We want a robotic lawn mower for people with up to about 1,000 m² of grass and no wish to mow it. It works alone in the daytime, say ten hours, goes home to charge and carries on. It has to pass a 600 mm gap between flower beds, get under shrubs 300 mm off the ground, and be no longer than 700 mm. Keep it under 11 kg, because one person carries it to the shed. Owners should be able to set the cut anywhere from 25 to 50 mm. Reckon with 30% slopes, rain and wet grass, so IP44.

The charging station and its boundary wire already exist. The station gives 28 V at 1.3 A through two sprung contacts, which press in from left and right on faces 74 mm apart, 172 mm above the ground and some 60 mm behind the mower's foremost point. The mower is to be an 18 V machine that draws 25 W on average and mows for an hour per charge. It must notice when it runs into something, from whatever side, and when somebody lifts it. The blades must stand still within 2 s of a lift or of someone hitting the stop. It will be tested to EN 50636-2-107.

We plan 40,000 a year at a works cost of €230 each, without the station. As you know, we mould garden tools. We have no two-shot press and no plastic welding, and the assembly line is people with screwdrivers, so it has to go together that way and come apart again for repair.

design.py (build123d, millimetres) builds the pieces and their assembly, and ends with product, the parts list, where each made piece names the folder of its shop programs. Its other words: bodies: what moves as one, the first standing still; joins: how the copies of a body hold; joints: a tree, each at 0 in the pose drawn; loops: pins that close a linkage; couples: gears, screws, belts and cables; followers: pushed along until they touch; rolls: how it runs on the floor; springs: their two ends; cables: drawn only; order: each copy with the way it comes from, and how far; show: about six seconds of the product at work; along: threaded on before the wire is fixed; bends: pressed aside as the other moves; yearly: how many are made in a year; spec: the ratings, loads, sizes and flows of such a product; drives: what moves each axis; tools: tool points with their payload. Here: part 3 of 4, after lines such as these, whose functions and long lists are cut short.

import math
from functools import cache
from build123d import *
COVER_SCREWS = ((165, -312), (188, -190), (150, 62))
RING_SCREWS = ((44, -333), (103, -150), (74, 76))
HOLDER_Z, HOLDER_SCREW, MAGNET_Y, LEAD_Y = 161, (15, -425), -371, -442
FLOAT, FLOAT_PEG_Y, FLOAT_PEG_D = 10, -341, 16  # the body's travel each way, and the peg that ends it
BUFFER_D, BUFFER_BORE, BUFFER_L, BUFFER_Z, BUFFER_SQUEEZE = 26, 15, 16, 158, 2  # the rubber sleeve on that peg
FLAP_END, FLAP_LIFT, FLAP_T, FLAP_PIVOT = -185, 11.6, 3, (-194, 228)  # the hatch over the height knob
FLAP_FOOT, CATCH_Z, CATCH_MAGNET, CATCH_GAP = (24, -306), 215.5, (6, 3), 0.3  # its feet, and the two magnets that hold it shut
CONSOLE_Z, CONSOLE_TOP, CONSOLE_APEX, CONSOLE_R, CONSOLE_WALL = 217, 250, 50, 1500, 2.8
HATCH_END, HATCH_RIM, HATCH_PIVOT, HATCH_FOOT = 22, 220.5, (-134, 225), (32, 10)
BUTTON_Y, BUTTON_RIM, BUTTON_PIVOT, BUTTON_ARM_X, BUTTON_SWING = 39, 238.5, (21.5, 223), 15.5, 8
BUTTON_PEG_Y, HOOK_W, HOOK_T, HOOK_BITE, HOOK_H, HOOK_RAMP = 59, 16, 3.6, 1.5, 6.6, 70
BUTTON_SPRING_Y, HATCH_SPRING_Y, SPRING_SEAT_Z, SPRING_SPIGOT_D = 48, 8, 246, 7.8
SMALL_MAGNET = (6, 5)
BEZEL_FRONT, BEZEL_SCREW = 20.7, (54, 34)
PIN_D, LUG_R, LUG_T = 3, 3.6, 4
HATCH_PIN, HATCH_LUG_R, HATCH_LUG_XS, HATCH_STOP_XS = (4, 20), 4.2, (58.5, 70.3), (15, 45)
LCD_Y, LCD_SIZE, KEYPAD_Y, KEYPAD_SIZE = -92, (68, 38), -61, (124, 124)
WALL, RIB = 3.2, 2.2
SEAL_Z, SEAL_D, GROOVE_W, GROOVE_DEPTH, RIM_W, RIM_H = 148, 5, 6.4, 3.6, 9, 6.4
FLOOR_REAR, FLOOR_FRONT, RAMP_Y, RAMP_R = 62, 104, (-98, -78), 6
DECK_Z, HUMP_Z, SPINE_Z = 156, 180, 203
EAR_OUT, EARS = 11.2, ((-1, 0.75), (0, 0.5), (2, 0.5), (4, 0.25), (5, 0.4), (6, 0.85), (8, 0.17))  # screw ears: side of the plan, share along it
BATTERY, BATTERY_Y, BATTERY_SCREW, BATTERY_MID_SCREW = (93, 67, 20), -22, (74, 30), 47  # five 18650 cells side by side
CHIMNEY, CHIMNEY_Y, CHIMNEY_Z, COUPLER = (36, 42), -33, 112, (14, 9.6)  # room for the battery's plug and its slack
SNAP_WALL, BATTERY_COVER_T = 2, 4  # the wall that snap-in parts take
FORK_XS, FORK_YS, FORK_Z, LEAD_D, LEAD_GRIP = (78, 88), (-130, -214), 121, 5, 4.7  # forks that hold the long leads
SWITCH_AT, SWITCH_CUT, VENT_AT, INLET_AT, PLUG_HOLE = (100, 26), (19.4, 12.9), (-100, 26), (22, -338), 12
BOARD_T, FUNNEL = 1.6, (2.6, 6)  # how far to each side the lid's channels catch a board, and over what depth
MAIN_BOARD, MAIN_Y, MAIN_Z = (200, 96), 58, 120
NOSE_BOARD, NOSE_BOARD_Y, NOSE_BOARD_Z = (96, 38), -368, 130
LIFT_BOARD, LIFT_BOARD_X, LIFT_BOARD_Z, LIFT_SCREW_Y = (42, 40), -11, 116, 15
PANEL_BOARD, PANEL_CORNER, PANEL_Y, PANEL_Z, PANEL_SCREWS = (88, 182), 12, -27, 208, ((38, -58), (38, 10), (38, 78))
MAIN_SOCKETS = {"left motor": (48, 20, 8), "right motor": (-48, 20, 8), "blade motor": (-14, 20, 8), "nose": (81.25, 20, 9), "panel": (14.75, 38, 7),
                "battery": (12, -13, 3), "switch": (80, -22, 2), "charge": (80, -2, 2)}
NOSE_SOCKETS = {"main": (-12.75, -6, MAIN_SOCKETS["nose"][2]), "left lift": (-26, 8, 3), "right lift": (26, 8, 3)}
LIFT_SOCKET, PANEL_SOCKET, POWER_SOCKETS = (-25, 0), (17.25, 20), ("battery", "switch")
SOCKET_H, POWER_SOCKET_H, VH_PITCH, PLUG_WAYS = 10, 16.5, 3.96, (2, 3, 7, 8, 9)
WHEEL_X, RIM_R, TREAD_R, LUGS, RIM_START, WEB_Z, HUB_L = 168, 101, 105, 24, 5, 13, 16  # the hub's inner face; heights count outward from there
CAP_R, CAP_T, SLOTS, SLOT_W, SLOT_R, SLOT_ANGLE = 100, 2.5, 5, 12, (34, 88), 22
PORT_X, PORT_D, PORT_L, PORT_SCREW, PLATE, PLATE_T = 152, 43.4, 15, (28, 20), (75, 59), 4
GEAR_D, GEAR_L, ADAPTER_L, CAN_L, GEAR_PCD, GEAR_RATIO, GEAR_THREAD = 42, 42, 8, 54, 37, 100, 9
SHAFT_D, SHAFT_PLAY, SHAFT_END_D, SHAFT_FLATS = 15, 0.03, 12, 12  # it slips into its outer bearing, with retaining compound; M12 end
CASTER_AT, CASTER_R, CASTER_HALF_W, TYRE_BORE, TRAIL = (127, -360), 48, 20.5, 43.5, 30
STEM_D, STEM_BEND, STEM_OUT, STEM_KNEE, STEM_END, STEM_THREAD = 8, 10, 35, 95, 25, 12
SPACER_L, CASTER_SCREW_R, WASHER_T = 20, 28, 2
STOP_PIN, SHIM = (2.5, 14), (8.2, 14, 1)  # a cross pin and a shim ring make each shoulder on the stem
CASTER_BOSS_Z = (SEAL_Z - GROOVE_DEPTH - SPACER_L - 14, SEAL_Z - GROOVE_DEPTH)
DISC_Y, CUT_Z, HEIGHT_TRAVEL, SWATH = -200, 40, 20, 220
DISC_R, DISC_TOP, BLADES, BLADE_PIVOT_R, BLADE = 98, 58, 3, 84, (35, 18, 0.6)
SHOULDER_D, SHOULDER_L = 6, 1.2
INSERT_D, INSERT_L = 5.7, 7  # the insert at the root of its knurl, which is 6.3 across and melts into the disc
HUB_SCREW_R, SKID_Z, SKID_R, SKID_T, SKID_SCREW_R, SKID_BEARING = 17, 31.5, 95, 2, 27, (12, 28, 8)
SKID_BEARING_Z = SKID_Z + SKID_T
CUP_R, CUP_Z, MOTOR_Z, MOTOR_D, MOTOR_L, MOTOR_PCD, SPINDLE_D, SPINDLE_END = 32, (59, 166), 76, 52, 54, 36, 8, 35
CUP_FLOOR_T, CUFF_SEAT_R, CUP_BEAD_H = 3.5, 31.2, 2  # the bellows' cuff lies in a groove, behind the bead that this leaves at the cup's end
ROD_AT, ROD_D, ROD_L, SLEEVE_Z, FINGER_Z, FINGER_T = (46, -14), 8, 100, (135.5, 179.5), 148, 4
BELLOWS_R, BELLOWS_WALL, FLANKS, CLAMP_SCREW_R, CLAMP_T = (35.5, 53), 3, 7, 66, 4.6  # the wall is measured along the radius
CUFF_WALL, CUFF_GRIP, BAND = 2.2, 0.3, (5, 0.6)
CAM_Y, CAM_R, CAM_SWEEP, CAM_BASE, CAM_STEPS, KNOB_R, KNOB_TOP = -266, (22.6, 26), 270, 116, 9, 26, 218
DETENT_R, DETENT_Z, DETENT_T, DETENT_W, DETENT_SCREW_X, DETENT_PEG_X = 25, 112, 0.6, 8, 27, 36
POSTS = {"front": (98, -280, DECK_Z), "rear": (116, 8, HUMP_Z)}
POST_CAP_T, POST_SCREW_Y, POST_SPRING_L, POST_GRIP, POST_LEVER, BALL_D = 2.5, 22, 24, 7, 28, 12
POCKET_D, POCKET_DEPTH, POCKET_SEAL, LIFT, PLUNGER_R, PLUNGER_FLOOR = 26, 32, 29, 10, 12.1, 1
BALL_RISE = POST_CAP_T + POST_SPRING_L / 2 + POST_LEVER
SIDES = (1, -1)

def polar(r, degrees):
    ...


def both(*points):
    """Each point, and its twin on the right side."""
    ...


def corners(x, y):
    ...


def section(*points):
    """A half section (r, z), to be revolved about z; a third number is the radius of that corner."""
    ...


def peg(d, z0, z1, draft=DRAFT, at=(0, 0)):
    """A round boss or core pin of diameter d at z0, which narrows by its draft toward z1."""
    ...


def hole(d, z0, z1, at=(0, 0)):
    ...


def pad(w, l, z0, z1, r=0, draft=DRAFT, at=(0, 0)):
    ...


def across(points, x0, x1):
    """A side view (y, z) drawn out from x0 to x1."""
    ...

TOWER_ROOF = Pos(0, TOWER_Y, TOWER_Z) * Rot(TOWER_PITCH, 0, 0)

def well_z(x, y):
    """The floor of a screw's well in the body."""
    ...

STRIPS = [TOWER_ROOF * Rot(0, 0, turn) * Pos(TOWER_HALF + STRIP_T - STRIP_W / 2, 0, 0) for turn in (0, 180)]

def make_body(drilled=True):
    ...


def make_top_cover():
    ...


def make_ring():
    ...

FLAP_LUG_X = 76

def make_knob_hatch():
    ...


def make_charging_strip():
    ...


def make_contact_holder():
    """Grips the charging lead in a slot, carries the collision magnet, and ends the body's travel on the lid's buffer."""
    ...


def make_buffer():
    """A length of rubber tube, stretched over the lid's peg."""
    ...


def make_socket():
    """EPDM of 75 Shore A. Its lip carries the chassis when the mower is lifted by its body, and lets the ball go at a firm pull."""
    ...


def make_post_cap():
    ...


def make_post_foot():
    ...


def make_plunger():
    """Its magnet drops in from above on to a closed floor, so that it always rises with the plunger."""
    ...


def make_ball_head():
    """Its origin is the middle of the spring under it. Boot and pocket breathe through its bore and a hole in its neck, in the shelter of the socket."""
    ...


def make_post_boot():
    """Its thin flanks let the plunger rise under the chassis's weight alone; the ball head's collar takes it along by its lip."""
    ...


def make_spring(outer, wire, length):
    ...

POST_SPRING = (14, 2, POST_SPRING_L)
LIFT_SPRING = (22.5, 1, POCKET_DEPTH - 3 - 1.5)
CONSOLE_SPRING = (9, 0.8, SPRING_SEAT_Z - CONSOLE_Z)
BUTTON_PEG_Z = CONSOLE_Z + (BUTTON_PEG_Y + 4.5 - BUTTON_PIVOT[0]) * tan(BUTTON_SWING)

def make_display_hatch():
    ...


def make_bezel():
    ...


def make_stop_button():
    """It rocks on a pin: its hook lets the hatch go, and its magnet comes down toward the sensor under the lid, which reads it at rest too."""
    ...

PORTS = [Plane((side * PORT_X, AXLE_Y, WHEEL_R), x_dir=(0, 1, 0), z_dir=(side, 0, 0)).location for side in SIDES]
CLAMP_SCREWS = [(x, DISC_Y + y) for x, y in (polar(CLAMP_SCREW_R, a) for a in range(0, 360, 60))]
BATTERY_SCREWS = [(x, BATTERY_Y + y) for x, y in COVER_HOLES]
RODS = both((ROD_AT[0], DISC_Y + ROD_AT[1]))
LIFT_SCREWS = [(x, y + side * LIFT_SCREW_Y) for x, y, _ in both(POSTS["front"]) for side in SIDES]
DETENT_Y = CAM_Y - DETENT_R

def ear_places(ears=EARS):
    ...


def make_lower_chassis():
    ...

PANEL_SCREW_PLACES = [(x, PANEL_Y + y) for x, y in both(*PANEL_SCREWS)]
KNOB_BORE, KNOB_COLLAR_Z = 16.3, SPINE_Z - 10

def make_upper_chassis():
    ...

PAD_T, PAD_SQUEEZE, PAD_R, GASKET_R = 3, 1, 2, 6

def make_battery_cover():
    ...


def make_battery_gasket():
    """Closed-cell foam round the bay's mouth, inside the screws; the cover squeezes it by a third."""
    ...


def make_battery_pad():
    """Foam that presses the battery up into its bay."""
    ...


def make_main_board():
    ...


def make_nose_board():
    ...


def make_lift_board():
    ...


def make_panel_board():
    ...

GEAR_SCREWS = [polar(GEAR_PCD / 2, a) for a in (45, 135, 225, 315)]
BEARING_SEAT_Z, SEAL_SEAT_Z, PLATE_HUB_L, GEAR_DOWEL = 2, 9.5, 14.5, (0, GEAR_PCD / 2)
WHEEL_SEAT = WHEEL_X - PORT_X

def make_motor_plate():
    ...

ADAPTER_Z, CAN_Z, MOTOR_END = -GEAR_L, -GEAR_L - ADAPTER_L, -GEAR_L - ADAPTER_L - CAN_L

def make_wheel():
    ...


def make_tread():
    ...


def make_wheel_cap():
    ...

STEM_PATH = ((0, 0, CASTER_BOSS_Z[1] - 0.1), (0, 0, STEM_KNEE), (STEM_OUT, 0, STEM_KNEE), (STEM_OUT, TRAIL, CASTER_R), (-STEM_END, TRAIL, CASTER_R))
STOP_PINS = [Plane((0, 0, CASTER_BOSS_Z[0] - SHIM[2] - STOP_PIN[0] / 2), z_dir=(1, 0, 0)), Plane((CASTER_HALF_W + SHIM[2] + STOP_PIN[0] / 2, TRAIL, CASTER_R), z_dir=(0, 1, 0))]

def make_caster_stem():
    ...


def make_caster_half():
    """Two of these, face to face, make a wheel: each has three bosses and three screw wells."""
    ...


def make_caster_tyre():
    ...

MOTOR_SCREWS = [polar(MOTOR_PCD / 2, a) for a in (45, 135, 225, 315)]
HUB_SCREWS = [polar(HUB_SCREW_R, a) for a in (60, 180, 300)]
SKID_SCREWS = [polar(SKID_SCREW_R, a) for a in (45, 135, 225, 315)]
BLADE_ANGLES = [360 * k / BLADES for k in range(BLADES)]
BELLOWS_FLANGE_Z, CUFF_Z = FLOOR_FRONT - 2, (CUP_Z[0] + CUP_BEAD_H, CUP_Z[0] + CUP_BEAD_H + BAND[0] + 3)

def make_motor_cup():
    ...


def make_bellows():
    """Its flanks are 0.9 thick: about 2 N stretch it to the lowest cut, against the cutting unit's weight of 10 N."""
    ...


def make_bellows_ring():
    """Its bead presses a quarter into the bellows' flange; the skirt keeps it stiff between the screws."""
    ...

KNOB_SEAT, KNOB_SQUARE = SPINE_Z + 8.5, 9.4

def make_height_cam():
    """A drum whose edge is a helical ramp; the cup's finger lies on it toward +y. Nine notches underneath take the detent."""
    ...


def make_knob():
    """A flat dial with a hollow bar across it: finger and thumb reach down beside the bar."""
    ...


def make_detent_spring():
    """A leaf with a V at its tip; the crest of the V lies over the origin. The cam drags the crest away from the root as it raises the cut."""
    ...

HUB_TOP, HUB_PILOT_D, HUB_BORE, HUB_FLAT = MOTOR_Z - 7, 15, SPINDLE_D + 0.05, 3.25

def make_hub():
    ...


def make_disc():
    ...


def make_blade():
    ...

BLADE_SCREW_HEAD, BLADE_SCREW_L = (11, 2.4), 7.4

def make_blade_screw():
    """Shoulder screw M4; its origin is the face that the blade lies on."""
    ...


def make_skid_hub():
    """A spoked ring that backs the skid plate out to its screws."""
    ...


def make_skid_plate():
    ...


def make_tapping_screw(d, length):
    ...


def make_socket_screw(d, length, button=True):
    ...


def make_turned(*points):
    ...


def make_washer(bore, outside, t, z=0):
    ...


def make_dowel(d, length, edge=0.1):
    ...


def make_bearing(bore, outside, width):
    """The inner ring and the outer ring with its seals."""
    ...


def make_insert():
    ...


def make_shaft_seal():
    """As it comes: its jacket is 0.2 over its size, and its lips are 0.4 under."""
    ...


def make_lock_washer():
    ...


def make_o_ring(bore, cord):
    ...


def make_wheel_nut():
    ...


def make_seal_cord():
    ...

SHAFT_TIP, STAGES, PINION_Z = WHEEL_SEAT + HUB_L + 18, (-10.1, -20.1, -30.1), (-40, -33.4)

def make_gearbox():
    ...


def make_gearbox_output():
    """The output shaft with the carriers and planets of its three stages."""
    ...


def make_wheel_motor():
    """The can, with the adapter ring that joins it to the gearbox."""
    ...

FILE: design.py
def make_wheel_rotor():
    """With the sun pinion of the first stage."""
    with BuildPart() as rotor:
        add([hole(8.6, *PINION_Z), hole(5, PINION_Z[0], MOTOR_END + 3), hole(19, CAN_Z - 7.1, MOTOR_END + 8.1)])
    return rotor.part


def make_blade_motor():
    r, top, bore = MOTOR_D / 2, MOTOR_Z + MOTOR_L, SPINDLE_D / 2 + 1.05
    with BuildPart() as motor:
        revolve(section((bore, MOTOR_Z - 2), (11, MOTOR_Z - 2), (11, MOTOR_Z), (r, MOTOR_Z), (r, top - 2), (r - 2, top),
                        (12, top), (11, top + 5), (0, top + 5), (0, top + 3), (bore, top + 3),
                        (bore, top - 8), (13, top - 8), (13, MOTOR_Z + 9), (bore, MOTOR_Z + 9)), Axis.Z)
        add([hole(4, MOTOR_Z, MOTOR_Z + 8, at) for at in MOTOR_SCREWS], mode=Mode.SUBTRACT)
    return motor.part


def make_blade_rotor():
    top = MOTOR_Z + MOTOR_L
    with BuildPart() as rotor:
        add([hole(SPINDLE_D, SPINDLE_END, HUB_TOP), hole(SPINDLE_D + 2, HUB_TOP, top + 2), hole(25, MOTOR_Z + 9.1, top - 8.1)])
        add([pad(4, 12, SPINDLE_END, HUB_TOP, 0, 0, (HUB_FLAT + 1.95, 0)), hole(5, SPINDLE_END, SPINDLE_END + 13)], mode=Mode.SUBTRACT)
    return rotor.part


def make_block(w, l, h, r=0):
    with BuildPart() as block:
        add(pad(w, l, 0, h, r, 0))
    return block.part


def make_battery():
    with BuildPart() as battery:
        Box(*BATTERY, align=(Align.CENTER, Align.CENTER, Align.MIN))
        fillet(battery.edges().filter_by(Axis.Y), 9)
        fillet(battery.faces().filter_by(Axis.Y).edges(), 1.5)  # the shrunk sleeve rounds its ends
    return battery.part


def make_plug(ways):
    """A JST XH header with its keyed plug."""
    with BuildPart() as plug:
        add([pad(2.5 * ways + 2.4, 5.8, 0, 7, 0, 0), pad(2.5 * ways + 0.6, 4, 7, SOCKET_H, 0, 0)])
    return plug.part


def make_power_plug(ways):
    """A JST VH header with its latching plug."""
    with BuildPart() as plug:
        add([pad(VH_PITCH * ways, 8.5, 0, 3.2, 0, 0), pad(VH_PITCH * ways, 7.6, 3.2, POWER_SOCKET_H, 0, 0)])
    return plug.part


def make_coupler():
    """A panel-mount plug with the battery's receptacle in it; the panel lies on z = 0, between its flange and its ears."""
    w, l = COUPLER
    with BuildPart() as coupler:
        add([pad(w, l, -20, 12, 0, 0), pad(w + 5, l + 3, SNAP_WALL, SNAP_WALL + 1.5, 0, 0), across([(-l / 2 - 0.6, -0.05), (l / 2 + 0.6, -0.05), (l / 2, -4), (-l / 2, -4)], -3, 3)])
    return coupler.part


def make_keypad():
    """A sealed membrane with embossed keys, which leave room for the display."""
    with BuildPart() as keypad:
        add(pad(*KEYPAD_SIZE, 0, 0.8, 8, 0))
        with Locations((0, 28)):
            with GridLocations(20, 15, 5, 4):
                add(pad(15, 10, 0.8, 1.4, 0, 20))
    return keypad.part


def make_main_switch():
    """The back of its bezel lies at z = 0, its catches behind the chassis floor."""
    with BuildPart() as switch:
        add([pad(19.2, 12.7, 0, -11, 0, 0), pad(7.8, 4.8, -11, -17, 0, 0), pad(21, 15, 0, 2, 1, 0), across([(-5, 2), (5, 2), (5, 5), (-5, 3)], -8, 8),
             across([(-6.9, -SNAP_WALL - 0.05), (6.9, -SNAP_WALL - 0.05), (6.3, -SNAP_WALL - 4), (-6.3, -SNAP_WALL - 4)], -3, 3)])
    return switch.part


def make_vent():
    r = PLUG_HOLE / 2
    return make_turned((0, -2.5), (r + 3, -2), (r + 3, 0), (r, 0), (r, WALL), (r + 0.7, WALL), (r - 0.6, WALL + 3), (0, WALL + 3))


INLET_FLANGE, INLET_NOSE, INLET_TAIL, INLET_NUT_T, CHARGE_PLUG_Z = -3, -10, 11, 3, -17


def make_charge_socket():
    """A sealed panel socket M12 (IEC 61076-2-101); its flange lies under the floor, at z = 0."""
    with BuildPart() as socket:
        with BuildSketch():
            RegularPolygon(8.5, 6, major_radius=False)
        extrude(amount=INLET_FLANGE)
        add(hole(PLUG_HOLE, INLET_NOSE, INLET_TAIL))
    return socket.part


def make_socket_nut():
    with BuildPart() as nut:
        with BuildSketch():
            RegularPolygon(8.5, 6, major_radius=False)
            Circle(PLUG_HOLE / 2, mode=Mode.SUBTRACT)
        extrude(amount=INLET_NUT_T)
    return nut.part


def make_charge_plug():
    """The angled plug on the body's lead, with its coupling nut; the lead leaves toward the nose."""
    with BuildPart() as plug:
        revolve(section((PLUG_HOLE / 2, INLET_FLANGE - 1), (7.5, INLET_FLANGE - 1), (7.5, INLET_NOSE - 1), (6, INLET_NOSE - 1.5), (6, CHARGE_PLUG_Z - 4),
                        (5, CHARGE_PLUG_Z - 5), (0, CHARGE_PLUG_Z - 5), (0, INLET_NOSE), (PLUG_HOLE / 2, INLET_NOSE)), Axis.Z)
        add(Plane((0, 0, CHARGE_PLUG_Z), z_dir=(0, -1, 0)) * peg(9, 0, 22, 2))
    return plug.part


def make_bellows_tie():
    """A stepless ear clamp, pinched shut: it squeezes the stretched cuff by a fifth."""
    r, (wide, t), z = CUFF_SEAT_R + 0.8 * CUFF_WALL, BAND, CUFF_Z[0] + 1
    with BuildPart() as band:
        add([hole(2 * (r + t), z, z + wide), pad(6, 8, z, z + wide, 1.2, 0, (r + 0.8, 0))])
        add([hole(2 * r, z, z + wide), pad(1.6, 8 - 2 * t, z, z + wide, 0.6, 0, (r + 2.4, 0))], mode=Mode.SUBTRACT)
    return band.part


# ---------------------------------------------------------------- where the copies stand
FLIP = Rot(180, 0, 0)
ALONG_X = Rot(0, 90, 0)


def at_height(z, places, turn=Location()):
    return [Pos(x, y, z) * turn for x, y in places]


DRIVES = {"left": PORTS[0], "right": PORTS[1]}
WHEELS = [port * Pos(0, 0, WHEEL_SEAT) * Rot(0, 0, side * SLOT_ANGLE + 90 - 90 * side) for port, side in zip(PORTS, SIDES)]
SHAFTS = [wheel * Pos(0, 0, -WHEEL_SEAT) for wheel in WHEELS]
CASTERS = [Pos(x, y, 0) for x, y in both(CASTER_AT)]
CASTER_WHEELS = [caster * Pos(0, TRAIL, CASTER_R) * ALONG_X for caster in CASTERS]
CASTER_HALVES = [wheel * turn for wheel in CASTER_WHEELS for turn in (Location(), Rot(0, 180, 0))]
CASTER_BEARINGS = [*(caster * Pos(0, 0, z) for caster in CASTERS for z in (CASTER_BOSS_Z[0], CASTER_BOSS_Z[1] - 7)),
                   *(half * Pos(0, 0, CASTER_HALF_W - 7) for half in CASTER_HALVES)]
SPINDLE = Pos(0, DISC_Y, 0)
BLADE_PIVOTS = [SPINDLE * Rot(0, 0, angle) * Pos(BLADE_PIVOT_R, 0, CUT_Z) for angle in BLADE_ANGLES]
POST_SEATS = [Pos(*at) for at in both(*POSTS.values())]
POST_NAMES = [f"{side} {end} post" for end in POSTS for side in DRIVES]
POST_HINGES = [seat * Pos(0, 0, POST_CAP_T + POST_SPRING_L / 2) for seat in POST_SEATS]
BALLS = [seat * Pos(0, 0, BALL_RISE) for seat in POST_SEATS]
MAIN_AT = Plane((0, MAIN_Y + BOARD_T, MAIN_Z), x_dir=(1, 0, 0), z_dir=(0, -1, 0)).location
NOSE_AT = Plane((0, NOSE_BOARD_Y - BOARD_T, NOSE_BOARD_Z), x_dir=(-1, 0, 0), z_dir=(0, 1, 0)).location
LIFT_ATS = [Pos(x, y, LIFT_BOARD_Z) * Rot(0, 0, 0 if x > 0 else 180) for x, y, _ in both(POSTS["front"])]
PANEL_AT = Pos(0, PANEL_Y, PANEL_Z)

PLUGS = {**{name: (MAIN_AT * Pos(x, y, BOARD_T), f"{'Power plug' if name in POWER_SOCKETS else 'Plug'} {ways} way") for name, (x, y, ways) in MAIN_SOCKETS.items()},
         **{name: (NOSE_AT * Pos(x, y, BOARD_T), f"Plug {ways} way") for name, (x, y, ways) in NOSE_SOCKETS.items()},
         **{f"{side} sensor": (at * Pos(*LIFT_SOCKET, BOARD_T) * Rot(0, 0, 90), "Plug 3 way") for side, at in zip(DRIVES, LIFT_ATS)},
         "keys": (PANEL_AT * Pos(*PANEL_SOCKET) * Rot(0, 180, 0), "Plug 7 way")}
SEALING_T = 1
INLET = Pos(*INLET_AT, FLOOR_FRONT)
DETENT_AT = Pos(0, DETENT_Y, DETENT_Z) * Rot(0, 0, 180)

if __name__ == "__main__":
    screw_22, screw_29, screw_42 = (make_tapping_screw(*size) for size in ((2.2, 6.5), (2.9, 9.5), (4.2, 16)))
    screw_35_short, screw_35, screw_35_long = (make_tapping_screw(3.5, length) for length in (9.5, 13, 16))
    screw_m3, screw_m4, sealing_washer = make_socket_screw(3, 12, False), make_socket_screw(4, 10), make_washer(3.6, 7.5, SEALING_T)
    inner_608, outer_608 = make_bearing(8, 22, 7)
    inner_6001, outer_6001 = make_bearing(*SKID_BEARING)
    inner_6802, outer_6802 = make_bearing(15, 24, 5)
    strip, socket, ball_head, boot = make_charging_strip(), make_socket(), make_ball_head(), make_post_boot()
    post_cap, post_foot, plunger = make_post_cap(), make_post_foot(), make_plunger()
    post_spring, lift_spring, console_spring = make_spring(*POST_SPRING), make_spring(*LIFT_SPRING), make_spring(*CONSOLE_SPRING)
    lift_board, catch_magnet, small_magnet = make_lift_board(), make_dowel(*CATCH_MAGNET, 0.03), make_dowel(*SMALL_MAGNET, 0.03)
    motor_plate, gearbox, output = make_motor_plate(), make_gearbox(), make_gearbox_output()
    wheel_motor, wheel_rotor = make_wheel_motor(), make_wheel_rotor()
    face_ring, shaft_seal, wheel_washer, wheel_nut = make_o_ring(44, 2), make_shaft_seal(), make_washer(13, 24, 2.5), make_wheel_nut()
    spacer, axle_spacer, pocket_ring = make_washer(8.2, 12, SPACER_L), make_washer(8.2, 12, 2 * (CASTER_HALF_W - 7)), make_o_ring(POCKET_SEAL, 2)
    stop_pin, shim = make_dowel(*STOP_PIN), make_washer(*SHIM)
    wheel, tread, wheel_cap = make_wheel(), make_tread(), make_wheel_cap()
    stem, caster_half, caster_tyre, lock_washer = make_caster_stem(), make_caster_half(), make_caster_tyre(), make_lock_washer()
    wide_washer, stem_screw, rod = make_washer(5.3, 15, WASHER_T), make_socket_screw(5, 10), make_dowel(ROD_D, ROD_L)
    hatch_pin, flap_pin = make_dowel(*HATCH_PIN), make_dowel(PIN_D, 10)
    blade, blade_screw, insert = make_blade(), make_blade_screw(), make_insert()
    plugs = {ways: make_plug(ways) for ways in PLUG_WAYS}
    assembly = Compound(children=[
        Pos() * make_lower_chassis(),  # Lower chassis-1
        Pos() * make_seal_cord(),  # Seal cord-1
        Pos() * make_upper_chassis(),  # Upper chassis-1
        *[place * screw_42 for place in at_height(SEAL_Z + WALL, ear_places())],  # Chassis screw
        Pos(0, BATTERY_Y, FLOOR_REAR) * make_battery(),  # Battery-1
        Pos(0, BATTERY_Y, FLOOR_REAR - PAD_T + PAD_SQUEEZE) * make_battery_pad(),  # Battery pad-1
        Pos(0, BATTERY_Y, FLOOR_REAR - PAD_T + PAD_SQUEEZE) * make_battery_gasket(),  # Battery gasket-1
        Pos(0, BATTERY_Y, 0) * make_battery_cover(),  # Battery cover-1
        *[place * screw_35 for place in at_height(FLOOR_REAR - BATTERY_COVER_T, BATTERY_SCREWS, FLIP)],  # Battery screw
        Pos(0, CHIMNEY_Y, CHIMNEY_Z) * make_coupler(),  # Battery coupler-1
        Pos(*SWITCH_AT, FLOOR_REAR) * FLIP * make_main_switch(),  # Main switch-1
        Pos(*VENT_AT, FLOOR_REAR) * make_vent(),  # Vent-1
        INLET * make_charge_socket(),  # Charge socket-1
        INLET * Pos(0, 0, WALL) * make_socket_nut(),  # Socket nut-1
        INLET * make_charge_plug(),  # Charge plug-1
        Pos(0, FLOAT_PEG_Y, BUFFER_Z) * make_buffer(),  # Buffer-1
        MAIN_AT * make_main_board(),  # Main board-1
        NOSE_AT * make_nose_board(),  # Nose board-1
        *[place * lift_board for place in LIFT_ATS],  # Lift board
        PANEL_AT * make_panel_board(),  # Panel board-1
        *[place * screw_29 for place in at_height(LIFT_BOARD_Z + BOARD_T, LIFT_SCREWS)],  # Board screw
        *[place * screw_22 for place in at_height(PANEL_Z, PANEL_SCREW_PLACES, FLIP)],  # Panel screw
        *[place * plugs[9] for place, kind in PLUGS.values() if kind == "Plug 9 way"],  # Plug 9 way
        *[place * plugs[8] for place, kind in PLUGS.values() if kind == "Plug 8 way"],  # Plug 8 way
        *[place * plugs[7] for place, kind in PLUGS.values() if kind == "Plug 7 way"],  # Plug 7 way
        *[place * plugs[3] for place, kind in PLUGS.values() if kind == "Plug 3 way"],  # Plug 3 way
        PLUGS["charge"][0] * plugs[2],  # Plug 2 way-1
        PLUGS["battery"][0] * make_power_plug(3),  # Power plug 3 way-1
        PLUGS["switch"][0] * make_power_plug(2),  # Power plug 2 way-1
        Pos(0, LCD_Y, PANEL_Z + BOARD_T) * make_block(*LCD_SIZE, 6.5),  # Display-1
        Pos(0, KEYPAD_Y, CONSOLE_Z) * make_keypad(),  # Keypad-1
        Pos() * make_display_hatch(),  # Display hatch-1
        *[Pos(side * (HATCH_LUG_XS[0] - LUG_T / 2), *HATCH_PIVOT) * Rot(0, 90 * side, 0) * hatch_pin for side in SIDES],  # Hatch pin
        Pos(*HATCH_FOOT, CONSOLE_Z) * small_magnet,  # Small magnet-1
        Pos(0, BUTTON_PEG_Y, BUTTON_PEG_Z) * small_magnet,  # Small magnet-2
        Pos() * make_stop_button(),  # Stop button-1
        Pos(-22.5, *BUTTON_PIVOT) * ALONG_X * make_dowel(PIN_D, 45),  # Button pin-1
        *[Pos(0, y, CONSOLE_Z) * console_spring for y in (BUTTON_SPRING_Y, HATCH_SPRING_Y)],  # Console spring
        Pos() * make_bezel(),  # Bezel-1
        *[place * screw_35 for place in at_height(CONSOLE_Z - WALL - SEALING_T, both(BEZEL_SCREW), FLIP)],  # Bezel screw
        *[place * motor_plate for place in PORTS],  # Motor plate
        *[place * Pos(0, 0, 0.55) * face_ring for place in PORTS],  # Port O ring
        *[place * Pos(0, 0, BEARING_SEAT_Z) * outer_6802 for place in PORTS],  # Wheel bearing outer
        *[place * Pos(0, 0, BEARING_SEAT_Z) * inner_6802 for place in PORTS],  # Wheel bearing inner
        *[place * Pos(0, 0, SEAL_SEAT_Z) * shaft_seal for place in PORTS],  # Shaft seal
        *[place * gearbox for place in PORTS],  # Gearbox
        *[place * wheel_motor for place in PORTS],  # Wheel motor
        *[place * wheel_rotor for place in PORTS],  # Wheel rotor
        *[place * output for place in SHAFTS],  # Gearbox output
        *[port * place * sealing_washer for port in PORTS for place in at_height(PLATE_T, GEAR_SCREWS)],  # Sealing washer
        *[place * sealing_washer for place in at_height(CONSOLE_Z - WALL, both(BEZEL_SCREW), FLIP)],  # Sealing washer
        *[port * place * screw_m3 for port in PORTS for place in at_height(PLATE_T + SEALING_T, GEAR_SCREWS)],  # Gearbox screw
        *[port * place * screw_42 for port in PORTS for place in at_height(PLATE_T, corners(*PORT_SCREW))],  # Plate screw
        *[place * wheel for place in WHEELS],  # Wheel
        *[place * tread for place in WHEELS],  # Tread
        *[place * Pos(0, 0, HUB_L) * wheel_washer for place in WHEELS],  # Wheel washer
        *[place * Pos(0, 0, HUB_L + 2.5) * wheel_nut for place in WHEELS],  # Wheel nut
        *[place * wheel_cap for place in WHEELS],  # Wheel cap
        *[place * stem for place in CASTERS],  # Caster stem
        *[place * outer_608 for place in CASTER_BEARINGS],  # Caster bearing outer
        *[place * inner_608 for place in CASTER_BEARINGS],  # Caster bearing inner
        *[place * Pos(0, 0, CASTER_BOSS_Z[0] + 7) * spacer for place in CASTERS],  # Caster spacer
        *[place * Pos(0, 0, 7 - CASTER_HALF_W) * axle_spacer for place in CASTER_WHEELS],  # Axle spacer
        *[place * pin.location * Pos(0, 0, -STOP_PIN[1] / 2) * stop_pin for place in CASTERS for pin in STOP_PINS],  # Stop pin
        *[place * Pos(0, 0, CASTER_BOSS_Z[0] - SHIM[2]) * shim for place in CASTERS],  # Shim ring
        *[place * Pos(0, 0, CASTER_HALF_W) * shim for place in CASTER_WHEELS],  # Shim ring
        *[place * Pos(0, 0, CASTER_HALF_W) * lock_washer for place in CASTER_HALVES[1::2]],  # Lock washer
        *[place * Pos(0, 0, CASTER_BOSS_Z[1]) * wide_washer for place in CASTERS],  # Wide washer
        *[place * Pos(0, 0, CASTER_BOSS_Z[1] + WASHER_T) * stem_screw for place in CASTERS],  # Stem screw
        *[place * caster_half for place in CASTER_HALVES],  # Caster half
        *[place * caster_tyre for place in CASTER_WHEELS],  # Caster tyre
        *[place * Pos(*polar(CASTER_SCREW_R, angle), 3) * screw_35 for place in CASTER_WHEELS for angle in (60, 180, 300)],  # Caster screw
        *[place * rod for place in at_height(FLOOR_FRONT + WALL, RODS)],  # Guide rod
        Pos(0, CAM_Y, 0) * make_height_cam(),  # Height cam-1
        Pos(0, CAM_Y, KNOB_COLLAR_Z + 1.5) * make_o_ring(16, 2),  # Knob O ring-1
        Pos(0, CAM_Y, 0) * make_knob(),  # Knob-1
        Pos(0, CAM_Y, KNOB_SEAT + 2.5) * screw_35_short,  # Knob screw-1
        DETENT_AT * make_detent_spring(),  # Detent spring-1
        DETENT_AT * Pos(DETENT_SCREW_X, 0, DETENT_T) * screw_29,  # Detent screw-1
        SPINDLE * make_motor_cup(),  # Motor cup-1
        SPINDLE * Pos(0, 0, MOTOR_Z - 0.55) * face_ring,  # Motor O ring-1
        SPINDLE * make_blade_motor(),  # Blade motor-1
        SPINDLE * make_blade_rotor(),  # Blade rotor-1
        *[SPINDLE * place * screw_m4 for place in at_height(MOTOR_Z - CUP_FLOOR_T, MOTOR_SCREWS, FLIP)],  # Motor screw
        SPINDLE * make_bellows(),  # Bellows-1
        SPINDLE * make_bellows_tie(),  # Bellows tie-1
        SPINDLE * make_bellows_ring(),  # Bellows ring-1
        *[place * screw_35 for place in at_height(FLOOR_FRONT - CLAMP_T, CLAMP_SCREWS, FLIP)],  # Bellows screw
        SPINDLE * make_hub(),  # Hub-1
        SPINDLE * make_disc(),  # Disc-1
        *[SPINDLE * place * screw_35 for place in at_height(DISC_TOP + 3, HUB_SCREWS)],  # Hub screw
        *[place * Pos(0, 0, SHOULDER_L) * insert for place in BLADE_PIVOTS],  # Insert
        *[place * blade for place in BLADE_PIVOTS],  # Blade
        *[place * blade_screw for place in BLADE_PIVOTS],  # Blade screw
        SPINDLE * make_skid_hub(),  # Skid hub-1
        SPINDLE * Pos(0, 0, SKID_BEARING_Z) * outer_6001,  # Skid bearing outer-1
        SPINDLE * Pos(0, 0, SKID_BEARING_Z) * inner_6001,  # Skid bearing inner-1
        SPINDLE * Pos(0, 0, SKID_BEARING_Z - WASHER_T) * wide_washer,  # Wide washer-3
        SPINDLE * Pos(0, 0, SKID_BEARING_Z - WASHER_T) * FLIP * make_socket_screw(5, 12),  # Spindle screw-1
        SPINDLE * Pos(0, 0, SKID_Z) * make_skid_plate(),  # Skid plate-1
        *[SPINDLE * place * screw_29 for place in at_height(SKID_Z, SKID_SCREWS, FLIP)],  # Skid screw
        *[place * plunger for place in POST_SEATS[:2]],  # Plunger
        *[place * Pos(0, 0, PLUNGER_FLOOR - POCKET_DEPTH) * small_magnet for place in POST_SEATS[:2]],  # Lift magnet
        *[place * Pos(0, 0, 3 - POCKET_DEPTH) * lift_spring for place in POST_SEATS[:2]],  # Lift spring
        *[place * Pos(0, 0, -0.55) * pocket_ring for place in POST_SEATS[:2]],  # Post O ring
        *[place * post_cap for place in POST_SEATS[:2]],  # Post cap
        *[place * post_foot for place in POST_SEATS[2:]],  # Post foot
        *[place * Pos(0, side * POST_SCREW_Y, POST_CAP_T) * screw_35 for place in POST_SEATS for side in SIDES],  # Post screw
        *[place * Pos(0, 0, POST_CAP_T) * post_spring for place in POST_SEATS],  # Post spring
        *[place * ball_head for place in POST_HINGES],  # Ball head
        *[place * Pos(0, 0, POST_CAP_T) * boot for place in POST_SEATS],  # Post boot
        Pos() * make_body(),  # Body-1
        *[place * socket for place in BALLS],  # Socket
        *[place * strip for place in STRIPS],  # Charging strip
        Pos() * make_contact_holder(),  # Contact holder-1
        Pos(0, MAGNET_Y, HOLDER_Z) * make_dowel(10, 5, 0.02),  # Nose magnet-1
        *[place * screw_35 for place in at_height(HOLDER_Z, both(HOLDER_SCREW), FLIP)],  # Holder screw
        Pos() * make_top_cover(),  # Top cover-1
        *[Pos(x, y, well_z(x, y) - WALL) * FLIP * screw_35 for x, y in both(*COVER_SCREWS)],  # Cover screw
        Pos() * make_ring(),  # Ring-1
        *[Pos(x, y, well_z(x, y) - WALL) * FLIP * screw_35_long for x, y in both(*RING_SCREWS)],  # Ring screw
        Pos() * make_knob_hatch(),  # Knob hatch-1
        *[Pos(*FLAP_FOOT, CATCH_Z + z) * catch_magnet for z in (-CATCH_GAP - CATCH_MAGNET[1], CATCH_GAP)],  # Catch magnet
        *[Pos(side * (FLAP_LUG_X - 2), *FLAP_PIVOT) * Rot(0, 90 * side, 0) * flap_pin for side in SIDES],  # Flap pin
    ])

# ---------------------------------------------------------------- the product
DARK, LIGHT, BLACK, STEEL = "#55565b plastic", "#bcc0bf plastic", "#26272a plastic", "stainless steel"
GEARMOTOR = "brushless motor 42 mm, 18 V 20 W 3300 rpm, with open-collector Hall sensors and planetary gearbox, three stages, 100:1, 15 N m"
BLADE_MOTOR = "brushless motor 52 mm, 18 V 30 W 2300 rpm with open-collector Hall sensors and sealed bearings"
MADE = {
    "Body": ("ASA", DARK), "Top cover": ("ASA", LIGHT), "Ring": ("ASA", "#17b7cf plastic"), "Knob hatch": ("ASA", "#6a696d plastic"),
    "Display hatch": ("ASA", "#6a696d plastic"), "Bezel": ("ASA", "#6a696d plastic"), "Stop button": ("ASA", "#ea6a38 plastic"),
    "Charging strip": ("stainless steel 304", STEEL), "Contact holder": ("PA6-GF30", BLACK), "Socket": ("rubber EPDM", "black rubber"), "Buffer": ("rubber EPDM", "black rubber"),
    "Lower chassis": ("PP-GF30", "#35363a plastic"), "Upper chassis": ("ASA", "#35363a plastic"), "Battery cover": ("PP-GF30", "#35363a plastic"),
    "Battery pad": ("foam", "black foam"), "Battery gasket": ("foam", "black foam"),
    "Post cap": ("acetal (POM)", BLACK), "Post foot": ("acetal (POM)", BLACK), "Plunger": ("PA6-GF30", BLACK),
    "Ball head": ("acetal (POM)", BLACK), "Post boot": ("rubber EPDM", "black rubber"),
    "Post spring": ("stainless steel 304", STEEL), "Lift spring": ("stainless steel 304", STEEL), "Console spring": ("stainless steel 304", STEEL),
    "Motor plate": ("PA6-GF30", BLACK), "Wheel": ("PP-GF30", BLACK),
    "Tread": ("TPE", "black rubber"), "Wheel cap": ("ASA", LIGHT),
    "Caster stem": ("stainless steel 304", STEEL), "Caster half": ("PP-GF30", "#35363a plastic"), "Caster tyre": ("TPE", "black rubber"),
    "Motor cup": ("PA6-GF30", BLACK), "Bellows": ("rubber EPDM", "black rubber"), "Bellows ring": ("PP-GF30", BLACK),
    "Height cam": ("acetal (POM)", "white plastic"),
    "Knob": ("ASA", BLACK), "Detent spring": ("stainless spring steel 301", STEEL), "Hub": ("aluminium A380", "aluminium"), "Disc": ("PA6-GF30", BLACK),
    "Blade": ("stainless steel 420", STEEL), "Blade screw": ("bolt steel 23MnB4", "zinc steel"),
    "Skid hub": ("PA6-GF30", BLACK), "Skid plate": ("aluminium 5052-H32", "aluminium"),
    "Main board": ("FR4", "green"), "Nose board": ("FR4", "green"), "Lift board": ("FR4", "green"), "Panel board": ("FR4", "green")}
# The machine screws and the blade screws carry a thread-locking patch, which is not drawn
SCREWS = {
    "TAPPING 4.2x16": ["Chassis screw", "Plate screw"], "TAPPING 3.5x16": ["Ring screw"], "TAPPING 3.5x9.5": ["Knob screw"],
    "TAPPING 3.5x13": ["Battery screw", "Bezel screw", "Caster screw", "Bellows screw", "Hub screw", "Post screw", "Holder screw", "Cover screw"],
    "TAPPING 2.9x9.5": ["Board screw", "Skid screw", "Detent screw"], "TAPPING 2.2x6.5": ["Panel screw"],
    "ISO4762 M3x12": ["Gearbox screw"], "ISO7380 M4x10": ["Motor screw"], "ISO7380 M5x10": ["Stem screw"], "ISO7380 M5x12": ["Spindle screw"],
    "ISO7040 M12": ["Wheel nut"], "ISO7089 M12": ["Wheel washer"], "ISO2338 8x100": ["Guide rod"]}
STANDARD = {"Port O ring": "ORING 44x2", "Motor O ring": "ORING 44x2", "Knob O ring": "ORING 16x2", "Post O ring": "ORING 29x2",
            "Small magnet": "MAGNET 6x5", "Lift magnet": "MAGNET 6x5", "Catch magnet": "MAGNET 6x3", "Nose magnet": "MAGNET 10x5"}
BEARINGS = {"Wheel": (6802, 7), "Caster": (608, 12), "Skid": (6001, 21)}  # size and grams


def thread(d, pitch, at, z0, z1, male=False):
    return {"male": male, "d": d, "pitch": pitch, "from": [*at, z0], "to": [*at, z1]}


def unit(name, finish, material, grams, *threads):
    return {"bought": name, "finish": finish, "material": material, "grams": grams, **({"threads": list(threads)} if threads else {})}


PIECES = {
    **{name: {"folder": name.lower().replace(" ", "_"), "material": material, "finish": finish} for name, (material, finish) in MADE.items()},
    **{name: {"bought": size, "finish": STEEL, "material": "stainless steel 304"} for size, names in SCREWS.items() for name in names},
    **{name: {"bought": size} for name, size in STANDARD.items()},
    **{f"{use} bearing {ring}": unit(f"sealed ball bearing {size}-2RS", "steel", "bearing steel 100Cr6", round(grams * part, 1))
       for use, (size, grams) in BEARINGS.items() for ring, part in (("inner", 0.3), ("outer", 0.7))},
    "Insert": unit("knurled heat-set brass insert M4 x 7 with a countersunk mouth", "brass", "brass", 0.8, thread(4, 0.7, (0, 0), 1.2, INSERT_L)),
    "Gearbox": unit(GEARMOTOR, "blackened steel", "steel", 190, *(thread(3, 0.5, at, 0, -GEAR_THREAD) for at in GEAR_SCREWS)),
    "Gearbox output": unit(GEARMOTOR, STEEL, "stainless steel", 140, thread(SHAFT_END_D, 1.75, (0, 0), WHEEL_SEAT + HUB_L, SHAFT_TIP, True)),
    "Wheel motor": unit(GEARMOTOR, "zinc steel", "steel", 245),
    "Wheel rotor": unit(GEARMOTOR, "steel", "steel", 82),
    "Blade motor": unit(BLADE_MOTOR, "zinc steel", "steel", 370, *(thread(4, 0.7, at, MOTOR_Z, MOTOR_Z + 8) for at in MOTOR_SCREWS)),
    "Blade rotor": unit(BLADE_MOTOR, STEEL, "stainless steel", 140, thread(5, 0.8, (0, 0), SPINDLE_END, SPINDLE_END + 13)),
    "Battery": unit("lithium-ion battery pack 18 V 2.1 Ah, five 18650 cells, with protection board and thermistor", "blue plastic", "lithium-ion cells", 260),
    "Main switch": unit("sealed snap-in rocker switch 19 x 13 with panel seal, 10 A 24 V DC", BLACK, "PA6", 5),
    "Battery coupler": unit("panel-mount Mini-Fit plug with latching receptacle, 3 way, 9 A", "white plastic", "PA6", 4),
    "Sealing washer": unit("bonded sealing washer 3.6 x 7.5 x 1", STEEL, "stainless steel 304", 0.2),
    "Vent": unit("snap-in membrane vent for a 12 mm hole, IP67", BLACK, "TPE", 2),
    "Charge socket": unit("keyed panel socket M12 with flange seal and lead, 2 way, 4 A, IP67", "nickel", "brass", 14,
                          thread(PLUG_HOLE, 1, (0, 0), 0, INLET_TAIL, True), thread(PLUG_HOLE, 1, (0, 0), INLET_FLANGE, INLET_NOSE, True)),
    "Socket nut": unit("panel nut M12 x 1", "nickel", "brass", 3, thread(PLUG_HOLE, 1, (0, 0), 0, INLET_NUT_T)),
    "Charge plug": unit("keyed angled plug M12, moulded on its lead, 2 way, 4 A, IP67", BLACK, "PA6", 12, thread(PLUG_HOLE, 1, (0, 0), INLET_FLANGE - 1, INLET_NOSE)),
    "Seal cord": unit("EPDM sponge seal cord 5 mm", "black foam", "foam", 14),
    "Shaft seal": unit("shaft lip seal 15 x 24 x 5", "black rubber", "rubber NBR", 3),
    "Lock washer": unit("push-on locking washer for an 8 mm shaft", STEEL, "stainless spring steel 301", 0.5),
    "Caster spacer": unit("spacer sleeve 12 x 8.2 x 20", "aluminium", "aluminium 6061-T6", 3.3),
    "Axle spacer": unit("spacer sleeve 12 x 8.2 x 27", "aluminium", "aluminium 6061-T6", 4.4),
    "Stop pin": unit("spring pin ISO 8752 2.5 x 14", STEEL, "stainless spring steel 301", 0.3),
    "Shim ring": unit("shim ring DIN 988 8 x 14 x 1", STEEL, "stainless steel 304", 0.8),
    "Wide washer": unit("heavy washer DIN 7349 M5", STEEL, "stainless steel 304", 2.4),
    **{name: unit(f"knurled pin for plastics {size}", STEEL, "stainless steel 304", grams)
       for name, size, grams in (("Hatch pin", "4 x 20", 2), ("Flap pin", "3 x 10", 0.6), ("Button pin", "3 x 45", 2.5))},
    "Bellows tie": unit("stepless ear clamp 68 x 5 x 0.6", STEEL, "stainless steel 304", 6),
    "Display": unit("monochrome graphic LCD module 128 x 64, 3.3 V 0.1 W", "#7f9484 plastic", "glass", 22),
    "Keypad": unit("self-adhesive membrane keypad with clear display window and a 9-way tail 70 long, IP65", "#8b8d92 plastic", "PET", 16),
    **{f"Plug {ways} way": unit(f"JST XH header with keyed plug, {ways} way, 3 A", "white plastic", "PA6", 0.3 * ways) for ways in PLUG_WAYS},
    **{f"Power plug {ways} way": unit(f"JST VH header with latching plug, {ways} way, 10 A", "white plastic", "PA6", 0.8 * ways) for ways in (2, 3)}}
PIECES["Caster stem"]["threads"] = [thread(5, 0.8, (0, 0), STEM_PATH[0][2], STEM_PATH[0][2] - STEM_THREAD)]
PIECES["Blade screw"]["threads"] = [thread(4, 0.7, (0, 0), SHOULDER_L + 0.7, BLADE_SCREW_L, True)]
PIECES["Detent spring"]["flexible"] = PIECES["Bellows tie"]["flexible"] = True


def each(name, *numbers):
    """Copies by number; a single negative number stands for all from 1 to it."""
    return [f"{name}-{n}" for n in (range(1, 1 - numbers[0]) if numbers[0] < 0 else numbers)]


def share(name, k, count):
    """The k-th set of so many copies."""
    return each(name, *range((k - 1) * count + 1, k * count + 1))


def spot(place, *offset):
    return [round(v, 3) for v in (place * Pos(*(offset or (0, 0, 0)))).position]


def plug(name):
    kind = PLUGS[name][1]
    return f"{kind}-{[key for key in PLUGS if PLUGS[key][1] == kind].index(name) + 1}"


def put(copies, way=None, travel=0, **more):
    return {"put": [copies] if isinstance(copies, str) else copies, **({"from": list(way), "travel": travel} if way else {}), **more}


def group(name, steps, way, travel):
    return [{"group": name, "steps": steps}, put("@" + name, way, travel)]


def bearing(use, n):
    return [f"{use} bearing outer-{n}", f"{use} bearing inner-{n}"]


def hinge(name, on, at, axis, moves=None, **more):
    return {"name": name, "type": "hinge", "on": on, "moves": moves or name, "at": list(at), "axis": list(axis), **more}


X, Y, UP, DOWN = (1, 0, 0), (0, 1, 0), (0, 0, 1), (0, 0, -1)
POST_SWING = math.degrees(math.asin(FLOAT / POST_LEVER))
bodies = {
    "chassis": ["Lower chassis-1"],
    "cutting unit": ["Motor cup-1", "Motor O ring-1", "Blade motor-1", *each("Motor screw", -4), "Bellows-1", "Bellows tie-1"],
    "disc": ["Blade rotor-1", "Hub-1", "Disc-1", *each("Hub screw", -3), *each("Insert", -3), *each("Blade screw", -3),
             "Skid bearing inner-1", "Wide washer-3", "Spindle screw-1"],
    "skid plate": ["Skid hub-1", "Skid bearing outer-1", "Skid plate-1", *each("Skid screw", -4)],
    "knob": ["Height cam-1", "Knob-1", "Knob screw-1"],
    "display hatch": ["Display hatch-1", "Small magnet-1"],
    "stop button": ["Stop button-1", "Small magnet-2"],
    "body": ["Body-1", *each("Socket", -4), *each("Charging strip", -2), "Contact holder-1", "Nose magnet-1", *each("Holder screw", -2),
             "Top cover-1", *each("Cover screw", -6), "Ring-1", *each("Ring screw", -6), "Catch magnet-1"],
    "knob hatch": ["Knob hatch-1", *each("Flap pin", -2), "Catch magnet-2"],
    **{f"blade {k}": [f"Blade-{k}"] for k in (1, 2, 3)},
    **{name: [f"Ball head-{k}"] for k, name in enumerate(POST_NAMES, 1)}}
joins = [
    ["Main switch-1", "Lower chassis-1", "snap"], ["Vent-1", "Lower chassis-1", "snap"], ["Buffer-1", "Upper chassis-1", "press"],
    ["Battery coupler-1", "Lower chassis-1", "snap"],  # only its upper half: the lower one is on the battery's lead, and unlatches
    *([name, "Upper chassis-1", "press"] for name in each("Console spring", -2)),
    ["Keypad-1", "Upper chassis-1", "glue"], ["Display-1", "Panel board-1", "solder"], ["Button pin-1", "Upper chassis-1", "press"],
    ["Small magnet-1", "Display hatch-1", "glue"], ["Small magnet-2", "Stop button-1", "glue"], ["Nose magnet-1", "Contact holder-1", "glue"],
    ["Catch magnet-1", "Body-1", "glue"], ["Catch magnet-2", "Knob hatch-1", "glue"],
    ["Skid bearing outer-1", "Skid hub-1", "press"], ["Bellows tie-1", "Bellows-1", "clamp"],
    *([name, "Disc-1", "press"] for name in each("Insert", -3)),  # pressed in hot
    *([name, "Body-1", "snap"] for name in each("Socket", -4)),
    *([plug(name), "Main board-1", "solder"] for name in MAIN_SOCKETS), *([plug(name), "Nose board-1", "solder"] for name in NOSE_SOCKETS),
    [plug("keys"), "Panel board-1", "solder"]]
joints = [
    hinge("knob", "chassis", (0, CAM_Y, SPINE_Z), UP, range=[-CAM_SWEEP / 2, CAM_SWEEP / 2], holds_by=["Detent spring-1", "Height cam-1"]),
    {"name": "cutting height", "type": "slide", "on": "chassis", "moves": "cutting unit", "at": [0, RODS[0][1], SLEEVE_Z[0]],
     "axis": list(UP), "range": [-HEIGHT_TRAVEL, HEIGHT_TRAVEL]},
    hinge("disc", "cutting unit", (0, DISC_Y, MOTOR_Z), UP),
    hinge("skid plate", "disc", (0, DISC_Y, SKID_BEARING_Z), UP),
    *(hinge(f"blade {k}", "disc", spot(place), UP) for k, place in enumerate(BLADE_PIVOTS, 1)),
    hinge("stop button", "chassis", (0, *BUTTON_PIVOT), X, range=[-BUTTON_SWING, 0]),
    hinge("display hatch", "chassis", (0, *HATCH_PIVOT), X, range=[0, 92], holds_by="hand", after={"stop button": -BUTTON_SWING})]

springs = [
    # Console spring-2 stands on the chassis: it lifts the unlatched hatch by 13, clear of the hook, and is then left behind
    {"copy": "Console spring-1", "from": ["chassis", [0, BUTTON_SPRING_Y, CONSOLE_Z]], "to": ["stop button", [0, BUTTON_SPRING_Y, SPRING_SEAT_Z]]},
    # the bellows is a seal, and no spring: its flange stays on the floor, its cuff goes with the cup, and its folds open and close
    {"copy": "Bellows-1", "from": ["chassis", [0, DISC_Y, FLOOR_FRONT]], "to": ["cutting unit", [0, DISC_Y, CUFF_Z[0]]]}]
couples, drives, loops, bends = [], [], [], [["Detent spring-1", "Height cam-1"]]
drive_steps, caster_steps, wheel_steps, post_steps = [], [], [], []

for k, (side, sign) in enumerate(zip(DRIVES, SIDES), 1):
    out, inward, axle = (sign, 0, 0), (-sign, 0, 0), spot(DRIVES[side])
    swivel, wheel_rings = (2 * k - 1, 2 * k), (2 * k + 3, 2 * k + 4)
    halves, pins, shims = share("Caster half", k, 2), share("Stop pin", k, 2), each("Shim ring", k, k + 2)
    bodies.update({
        f"{side} wheel": [f"{name}-{k}" for name in ("Gearbox output", "Wheel bearing inner", "Wheel", "Tread", "Wheel washer", "Wheel nut", "Wheel cap")],
        f"{side} rotor": [f"Wheel rotor-{k}"],
        f"{side} swivel": [f"Caster stem-{k}", *each("Caster bearing inner", *swivel, *wheel_rings), f"Caster spacer-{k}",
                           f"Axle spacer-{k}", f"Lock washer-{k}", *pins, *shims, f"Wide washer-{k}", f"Stem screw-{k}"],
        f"{side} caster": [*halves, f"Caster tyre-{k}", *each("Caster bearing outer", *wheel_rings), *share("Caster screw", k, 3)],
        f"{side} plunger": [f"Plunger-{k}", f"Lift magnet-{k}"]})
    joints += [
        hinge(f"{side} wheel", "chassis", axle, X), hinge(f"{side} rotor", "chassis", axle, X),
        hinge(f"{side} swivel", "chassis", spot(CASTERS[k - 1], 0, 0, CASTER_BOSS_Z[0]), UP),
        hinge(f"{side} caster", f"{side} swivel", spot(CASTER_WHEELS[k - 1]), X),
        {"name": f"{side} lift", "type": "slide", "on": "chassis", "moves": f"{side} plunger", "at": spot(POST_SEATS[k - 1]), "axis": list(UP), "range": [0, LIFT]}]
    couples.append({"follows": f"{side} rotor", "drive": f"{side} wheel", "ratio": GEAR_RATIO,
                    "between": [f"Wheel rotor-{k}", f"Gearbox output-{k}"], "unit": True})
    drives.append({"joint": f"{side} wheel", "by": [f"Wheel motor-{k}", f"Wheel rotor-{k}"], "rated": 4, "peak": 8, "speed": 3300 * 6 / GEAR_RATIO})
    springs.append({"copy": f"Lift spring-{k}", "from": ["chassis", spot(POST_SEATS[k - 1], 0, 0, -1.5)],
                    "to": [f"{side} plunger", spot(POST_SEATS[k - 1], 0, 0, 3 - POCKET_DEPTH)]})
    joins += [
        [f"Wheel bearing outer-{k}", f"Motor plate-{k}", "press"], [f"Wheel bearing inner-{k}", f"Gearbox output-{k}", "glue"],
        [f"Shaft seal-{k}", f"Motor plate-{k}", "press"],
        [f"Tread-{k}", f"Wheel-{k}", "overmould"],
        [f"Wheel cap-{k}", f"Wheel-{k}", "snap"],
        [f"Hatch pin-{k}", "Upper chassis-1", "press"], [f"Flap pin-{k}", "Knob hatch-1", "press"], [f"Charging strip-{k}", "Body-1", "glue"],
        [f"Lift magnet-{k}", f"Plunger-{k}", "glue"], [plug(f"{side} sensor"), f"Lift board-{k}", "solder"],
        *([name, "Lower chassis-1", "press"] for name in each("Caster bearing outer", *swivel)),
        *([name, half, "press"] for name, half in zip(each("Caster bearing outer", *wheel_rings), halves)),
        *([name, f"Caster stem-{k}", "press"] for name in (f"Lock washer-{k}", *pins))]
    drive_steps += [*group(f"{side} drive", [
        put(f"Motor plate-{k}"), put(bearing("Wheel", k), inward, 20), put(f"Port O ring-{k}", inward, 15),
        put([f"{name}-{k}" for name in ("Gearbox", "Gearbox output", "Wheel motor", "Wheel rotor")], inward, 65),
        put(share("Sealing washer", k, 4), out, 15), put(share("Gearbox screw", k, 4), out, 25),
        put(f"Shaft seal-{k}", out, 45)], out, 120), put(share("Plate screw", k, 4), out, 50)]  # the seal goes on over a sleeve that covers thread and flats
    caster_wheel = [put(halves[0]), put(f"Caster tyre-{k}", (-1, 0, 0), 45), put(halves[1], (-1, 0, 0), 30), put(share("Caster screw", k, 3), X, 40),
                    put(bearing("Caster", wheel_rings[0]), X, 15), put(f"Axle spacer-{k}", (-1, 0, 0), 40), put(bearing("Caster", wheel_rings[1]), (-1, 0, 0), 15)]
    caster_steps += [
        put(bearing("Caster", swivel[0]), DOWN, 15), put(f"Caster spacer-{k}", UP, 35), put(bearing("Caster", swivel[1]), UP, 15),
        *group(f"{side} caster", [put(f"Caster stem-{k}"), put(pins[0], (-1, 0, 0), 15), put(pins[1], Y, 15), put(shims[0], UP, 45), put(shims[1], (-1, 0, 0), 55),
                                  *group(f"{side} caster wheel", caster_wheel, (-1, 0, 0), 55), put(f"Lock washer-{k}", (-1, 0, 0), 12)], DOWN, 90),
        put(f"Wide washer-{k}", UP, 10), put(f"Stem screw-{k}", UP, 20)]
    wheel_steps += [*group(f"{side} wheel", [put(f"Wheel-{k}"), put(f"Tread-{k}", in_place="poured")], out, 45),  # injected round the wheel
                    put(f"Wheel washer-{k}", out, 25), put(f"Wheel nut-{k}", out, 25), put(f"Wheel cap-{k}", out, 30)]
    post_steps += [*group(f"{side} plunger", [put(f"Plunger-{k}"), put(f"Lift magnet-{k}", UP, 45)], UP, 50)]

# Each post bends in its spring. The body hangs on the left rear ball, and the other three balls close the loops.
for k, name in enumerate(POST_NAMES, 1):
    base = ("left plunger", "right plunger", "chassis", "chassis")[k - 1]
    joints.append(hinge("bump" if k == 3 else name, base, spot(POST_HINGES[k - 1]), (-1, 0, 0), name, range=[-POST_SWING, POST_SWING], flexes=f"Post spring-{k}"))
    joins += [[f"Post spring-{k}", f"Ball head-{k}", "press"], [f"Post spring-{k}", f"Plunger-{k}" if k < 3 else f"Post foot-{k - 2}", "press"],
              [f"Post boot-{k}", f"Post cap-{k}" if k < 3 else f"Post foot-{k - 2}", "press"]]
    foot, head = (spot(POST_SEATS[k - 1], 0, 0, POST_CAP_T + z) for z in (0, POST_SPRING_L))
    springs += [{"copy": f"Post spring-{k}", "from": [base, foot], "to": [name, head]}, {"copy": f"Post boot-{k}", "from": ["chassis", foot], "to": [name, head]}]
    if k != 3:
        loops.append({"between": [name, "body"], "at": spot(BALLS[k - 1]), "axis": list(X), "type": "ball"})
joints += [hinge("body pitch", POST_NAMES[2], spot(BALLS[2]), X, "body", range=[-POST_SWING, POST_SWING]),
           hinge("knob hatch", "body", (0, *FLAP_PIVOT), (-1, 0, 0), range=[0, 166], holds_by="hand")]
drives.append({"joint": "disc", "by": ["Blade motor-1", "Blade rotor-1"], "rated": 0.12, "peak": 0.17, "speed": 2300 * 6})

lid_steps = [
    put("Upper chassis-1"), put("Keypad-1", UP, 20),  # its tail hangs through the slot, and is plugged in under the board once that is screwed down
    *group("panel", [put("Panel board-1"), put("Display-1", UP, 10), put(plug("keys"), DOWN, 12)], DOWN, 100),
    put(each("Panel screw", -6), DOWN, 100), put("Buffer-1", UP, 25),
    put(each("Console spring", -2), UP, 20), *group("stop button", [put("Stop button-1"), put("Small magnet-2", DOWN, 12)], UP, 45), put("Button pin-1", X, 60),
    put("Bezel-1", UP, 40), put(each("Sealing washer", 9, 10), DOWN, 100), put(each("Bezel screw", -2), DOWN, 100),
    {"group": "display hatch", "steps": [put("Display hatch-1"), put("Small magnet-1", DOWN, 10)]},
    put("@display hatch", path=[[0, -HOOK_BITE - 0.4, 0], [0, 0, 45]]),
    put("Hatch pin-1", X, 25), put("Hatch pin-2", (-1, 0, 0), 25),
    *post_steps, put(each("Lift spring", -2), UP, 50), put(each("Post O ring", -2), UP, 25),
    put(each("Post cap", -2) + each("Post foot", -2), UP, 40), put(each("Post screw", -8), UP, 30),
    put(each("Post spring", -4), UP, 20), put(each("Ball head", -4), UP, 20), put(each("Post boot", -4), UP, 55)]
body_steps = [
    put("Body-1"), put(each("Socket", -4), DOWN, 200), put("Catch magnet-1", UP, 30),
    put(each("Charging strip", -2), (TOWER_ROOF * Pos(*UP)).position - TOWER_ROOF.position, 25),
    # the charging lead is pushed on to the strips' tabs, and sideways into the holder's slot
    *group("contact holder", [put("Contact holder-1"), put("Nose magnet-1", DOWN, 10)], DOWN, 140), put(each("Holder screw", -2), DOWN, 140),
    put("Top cover-1", UP, 120), put(each("Cover screw", -6), DOWN, 200),
    *group("ring", [put("Ring-1"), *group("knob hatch", [put("Knob hatch-1"), put("Catch magnet-2", DOWN, 10)], UP, 30),
                    put("Flap pin-1", (-1, 0, 0), 12), put("Flap pin-2", X, 12)], UP, 60),
    put(each("Ring screw", -6), DOWN, 200)]
order = [
    put("Lower chassis-1"), put(each("Guide rod", -2), UP, 45), put("Detent spring-1", UP, 45), put("Detent screw-1", UP, 50), put("Height cam-1", UP, 45),
    *group("cutting unit", [put("Motor cup-1"), put("Motor O ring-1", UP, 110), put(["Blade motor-1", "Blade rotor-1"], UP, 145),
                            put(each("Motor screw", -4), DOWN, 40)], UP, 175),
    put("Bellows-1", DOWN, 50), put("Bellows ring-1", DOWN, 50), put(each("Bellows screw", -len(CLAMP_SCREWS)), DOWN, 60), put("Bellows tie-1", DOWN, 15),
    *drive_steps, *caster_steps, put(["Main switch-1", "Vent-1", "Charge socket-1"], DOWN, 50), put("Socket nut-1", UP, 50), put("Battery coupler-1", UP, 60),
    *group("main board", [put("Main board-1"), put([plug(name) for name in MAIN_SOCKETS], (0, -1, 0), 20)], UP, 85),
    *group("nose board", [put("Nose board-1"), put([plug(name) for name in NOSE_SOCKETS], Y, 12)], UP, 45),
    *(step for k, side in enumerate(DRIVES, 1) for step in group(f"{side} lift board", [put(f"Lift board-{k}"), put(plug(f"{side} sensor"), UP, 12)], UP, 40)),
    put(each("Board screw", -4), UP, 45), put("Seal cord-1", UP, 15), put("Knob O ring-1", UP, 25),
    *group("lid", lid_steps, UP, 100), put(each("Chassis screw", -2 * len(EARS)), UP, 110), put("Knob-1", UP, 20), put("Knob screw-1", UP, 20),
    put("Battery-1", DOWN, 30), *group("battery cover", [put("Battery cover-1"), put(["Battery gasket-1", "Battery pad-1"], UP, 10)], DOWN, 10),
    put(each("Battery screw", -len(BATTERY_SCREWS)), DOWN, 20), *wheel_steps,
    *group("disc", [put("Disc-1"), put(each("Insert", -3), DOWN, 12), put("Hub-1", UP, 25), put(each("Hub screw", -3), UP, 25),
                    put(each("Blade", -3), DOWN, 5), put(each("Blade screw", -3), DOWN, 12)], DOWN, 40),
    *group("skid hub", [put("Skid hub-1"), put(bearing("Skid", 1), DOWN, 15)], DOWN, 15), put("Wide washer-3", DOWN, 12), put("Spindle screw-1", DOWN, 35),
    put("Skid plate-1", DOWN, 10), put(each("Skid screw", -4), DOWN, 15),
    *group("body", body_steps, UP, 220), put("Charge plug-1", DOWN, 20)]


def lead(d, finish, *points, start=None, end=None):
    """A cable through points in the chassis, or (body, point); it leaves a plug, and reaches one, square to its board."""
    def mouth(name):
        return [spot(PLUGS[name][0], 0, 0, (POWER_SOCKET_H if name in POWER_SOCKETS else SOCKET_H) + gap) for gap in (0, 6)] if name else []
    places = [p if isinstance(p[0], str) else ("chassis", p) for p in (*mouth(start), *points, *mouth(end)[::-1])]
    line = [Vector(*p) for _, p in places]
    ways = [((line[min(k + 1, len(line) - 1)] - p).normalized() if k + 1 < len(line) else Vector()) + ((p - line[k - 1]).normalized() if k else Vector()) for k, p in enumerate(line)]
    return {"d": d, "finish": finish, "through": [[body, list(p), [round(v, 3) for v in way.normalized()]] for (body, p), way in zip(places, ways)]}


def forked(x):
    """The run of a long lead through its two forks."""
    return [(x, y + side * 7, FORK_Z) for y in FORK_YS for side in SIDES]


MOTOR_TAIL = PORT_X + MOTOR_END
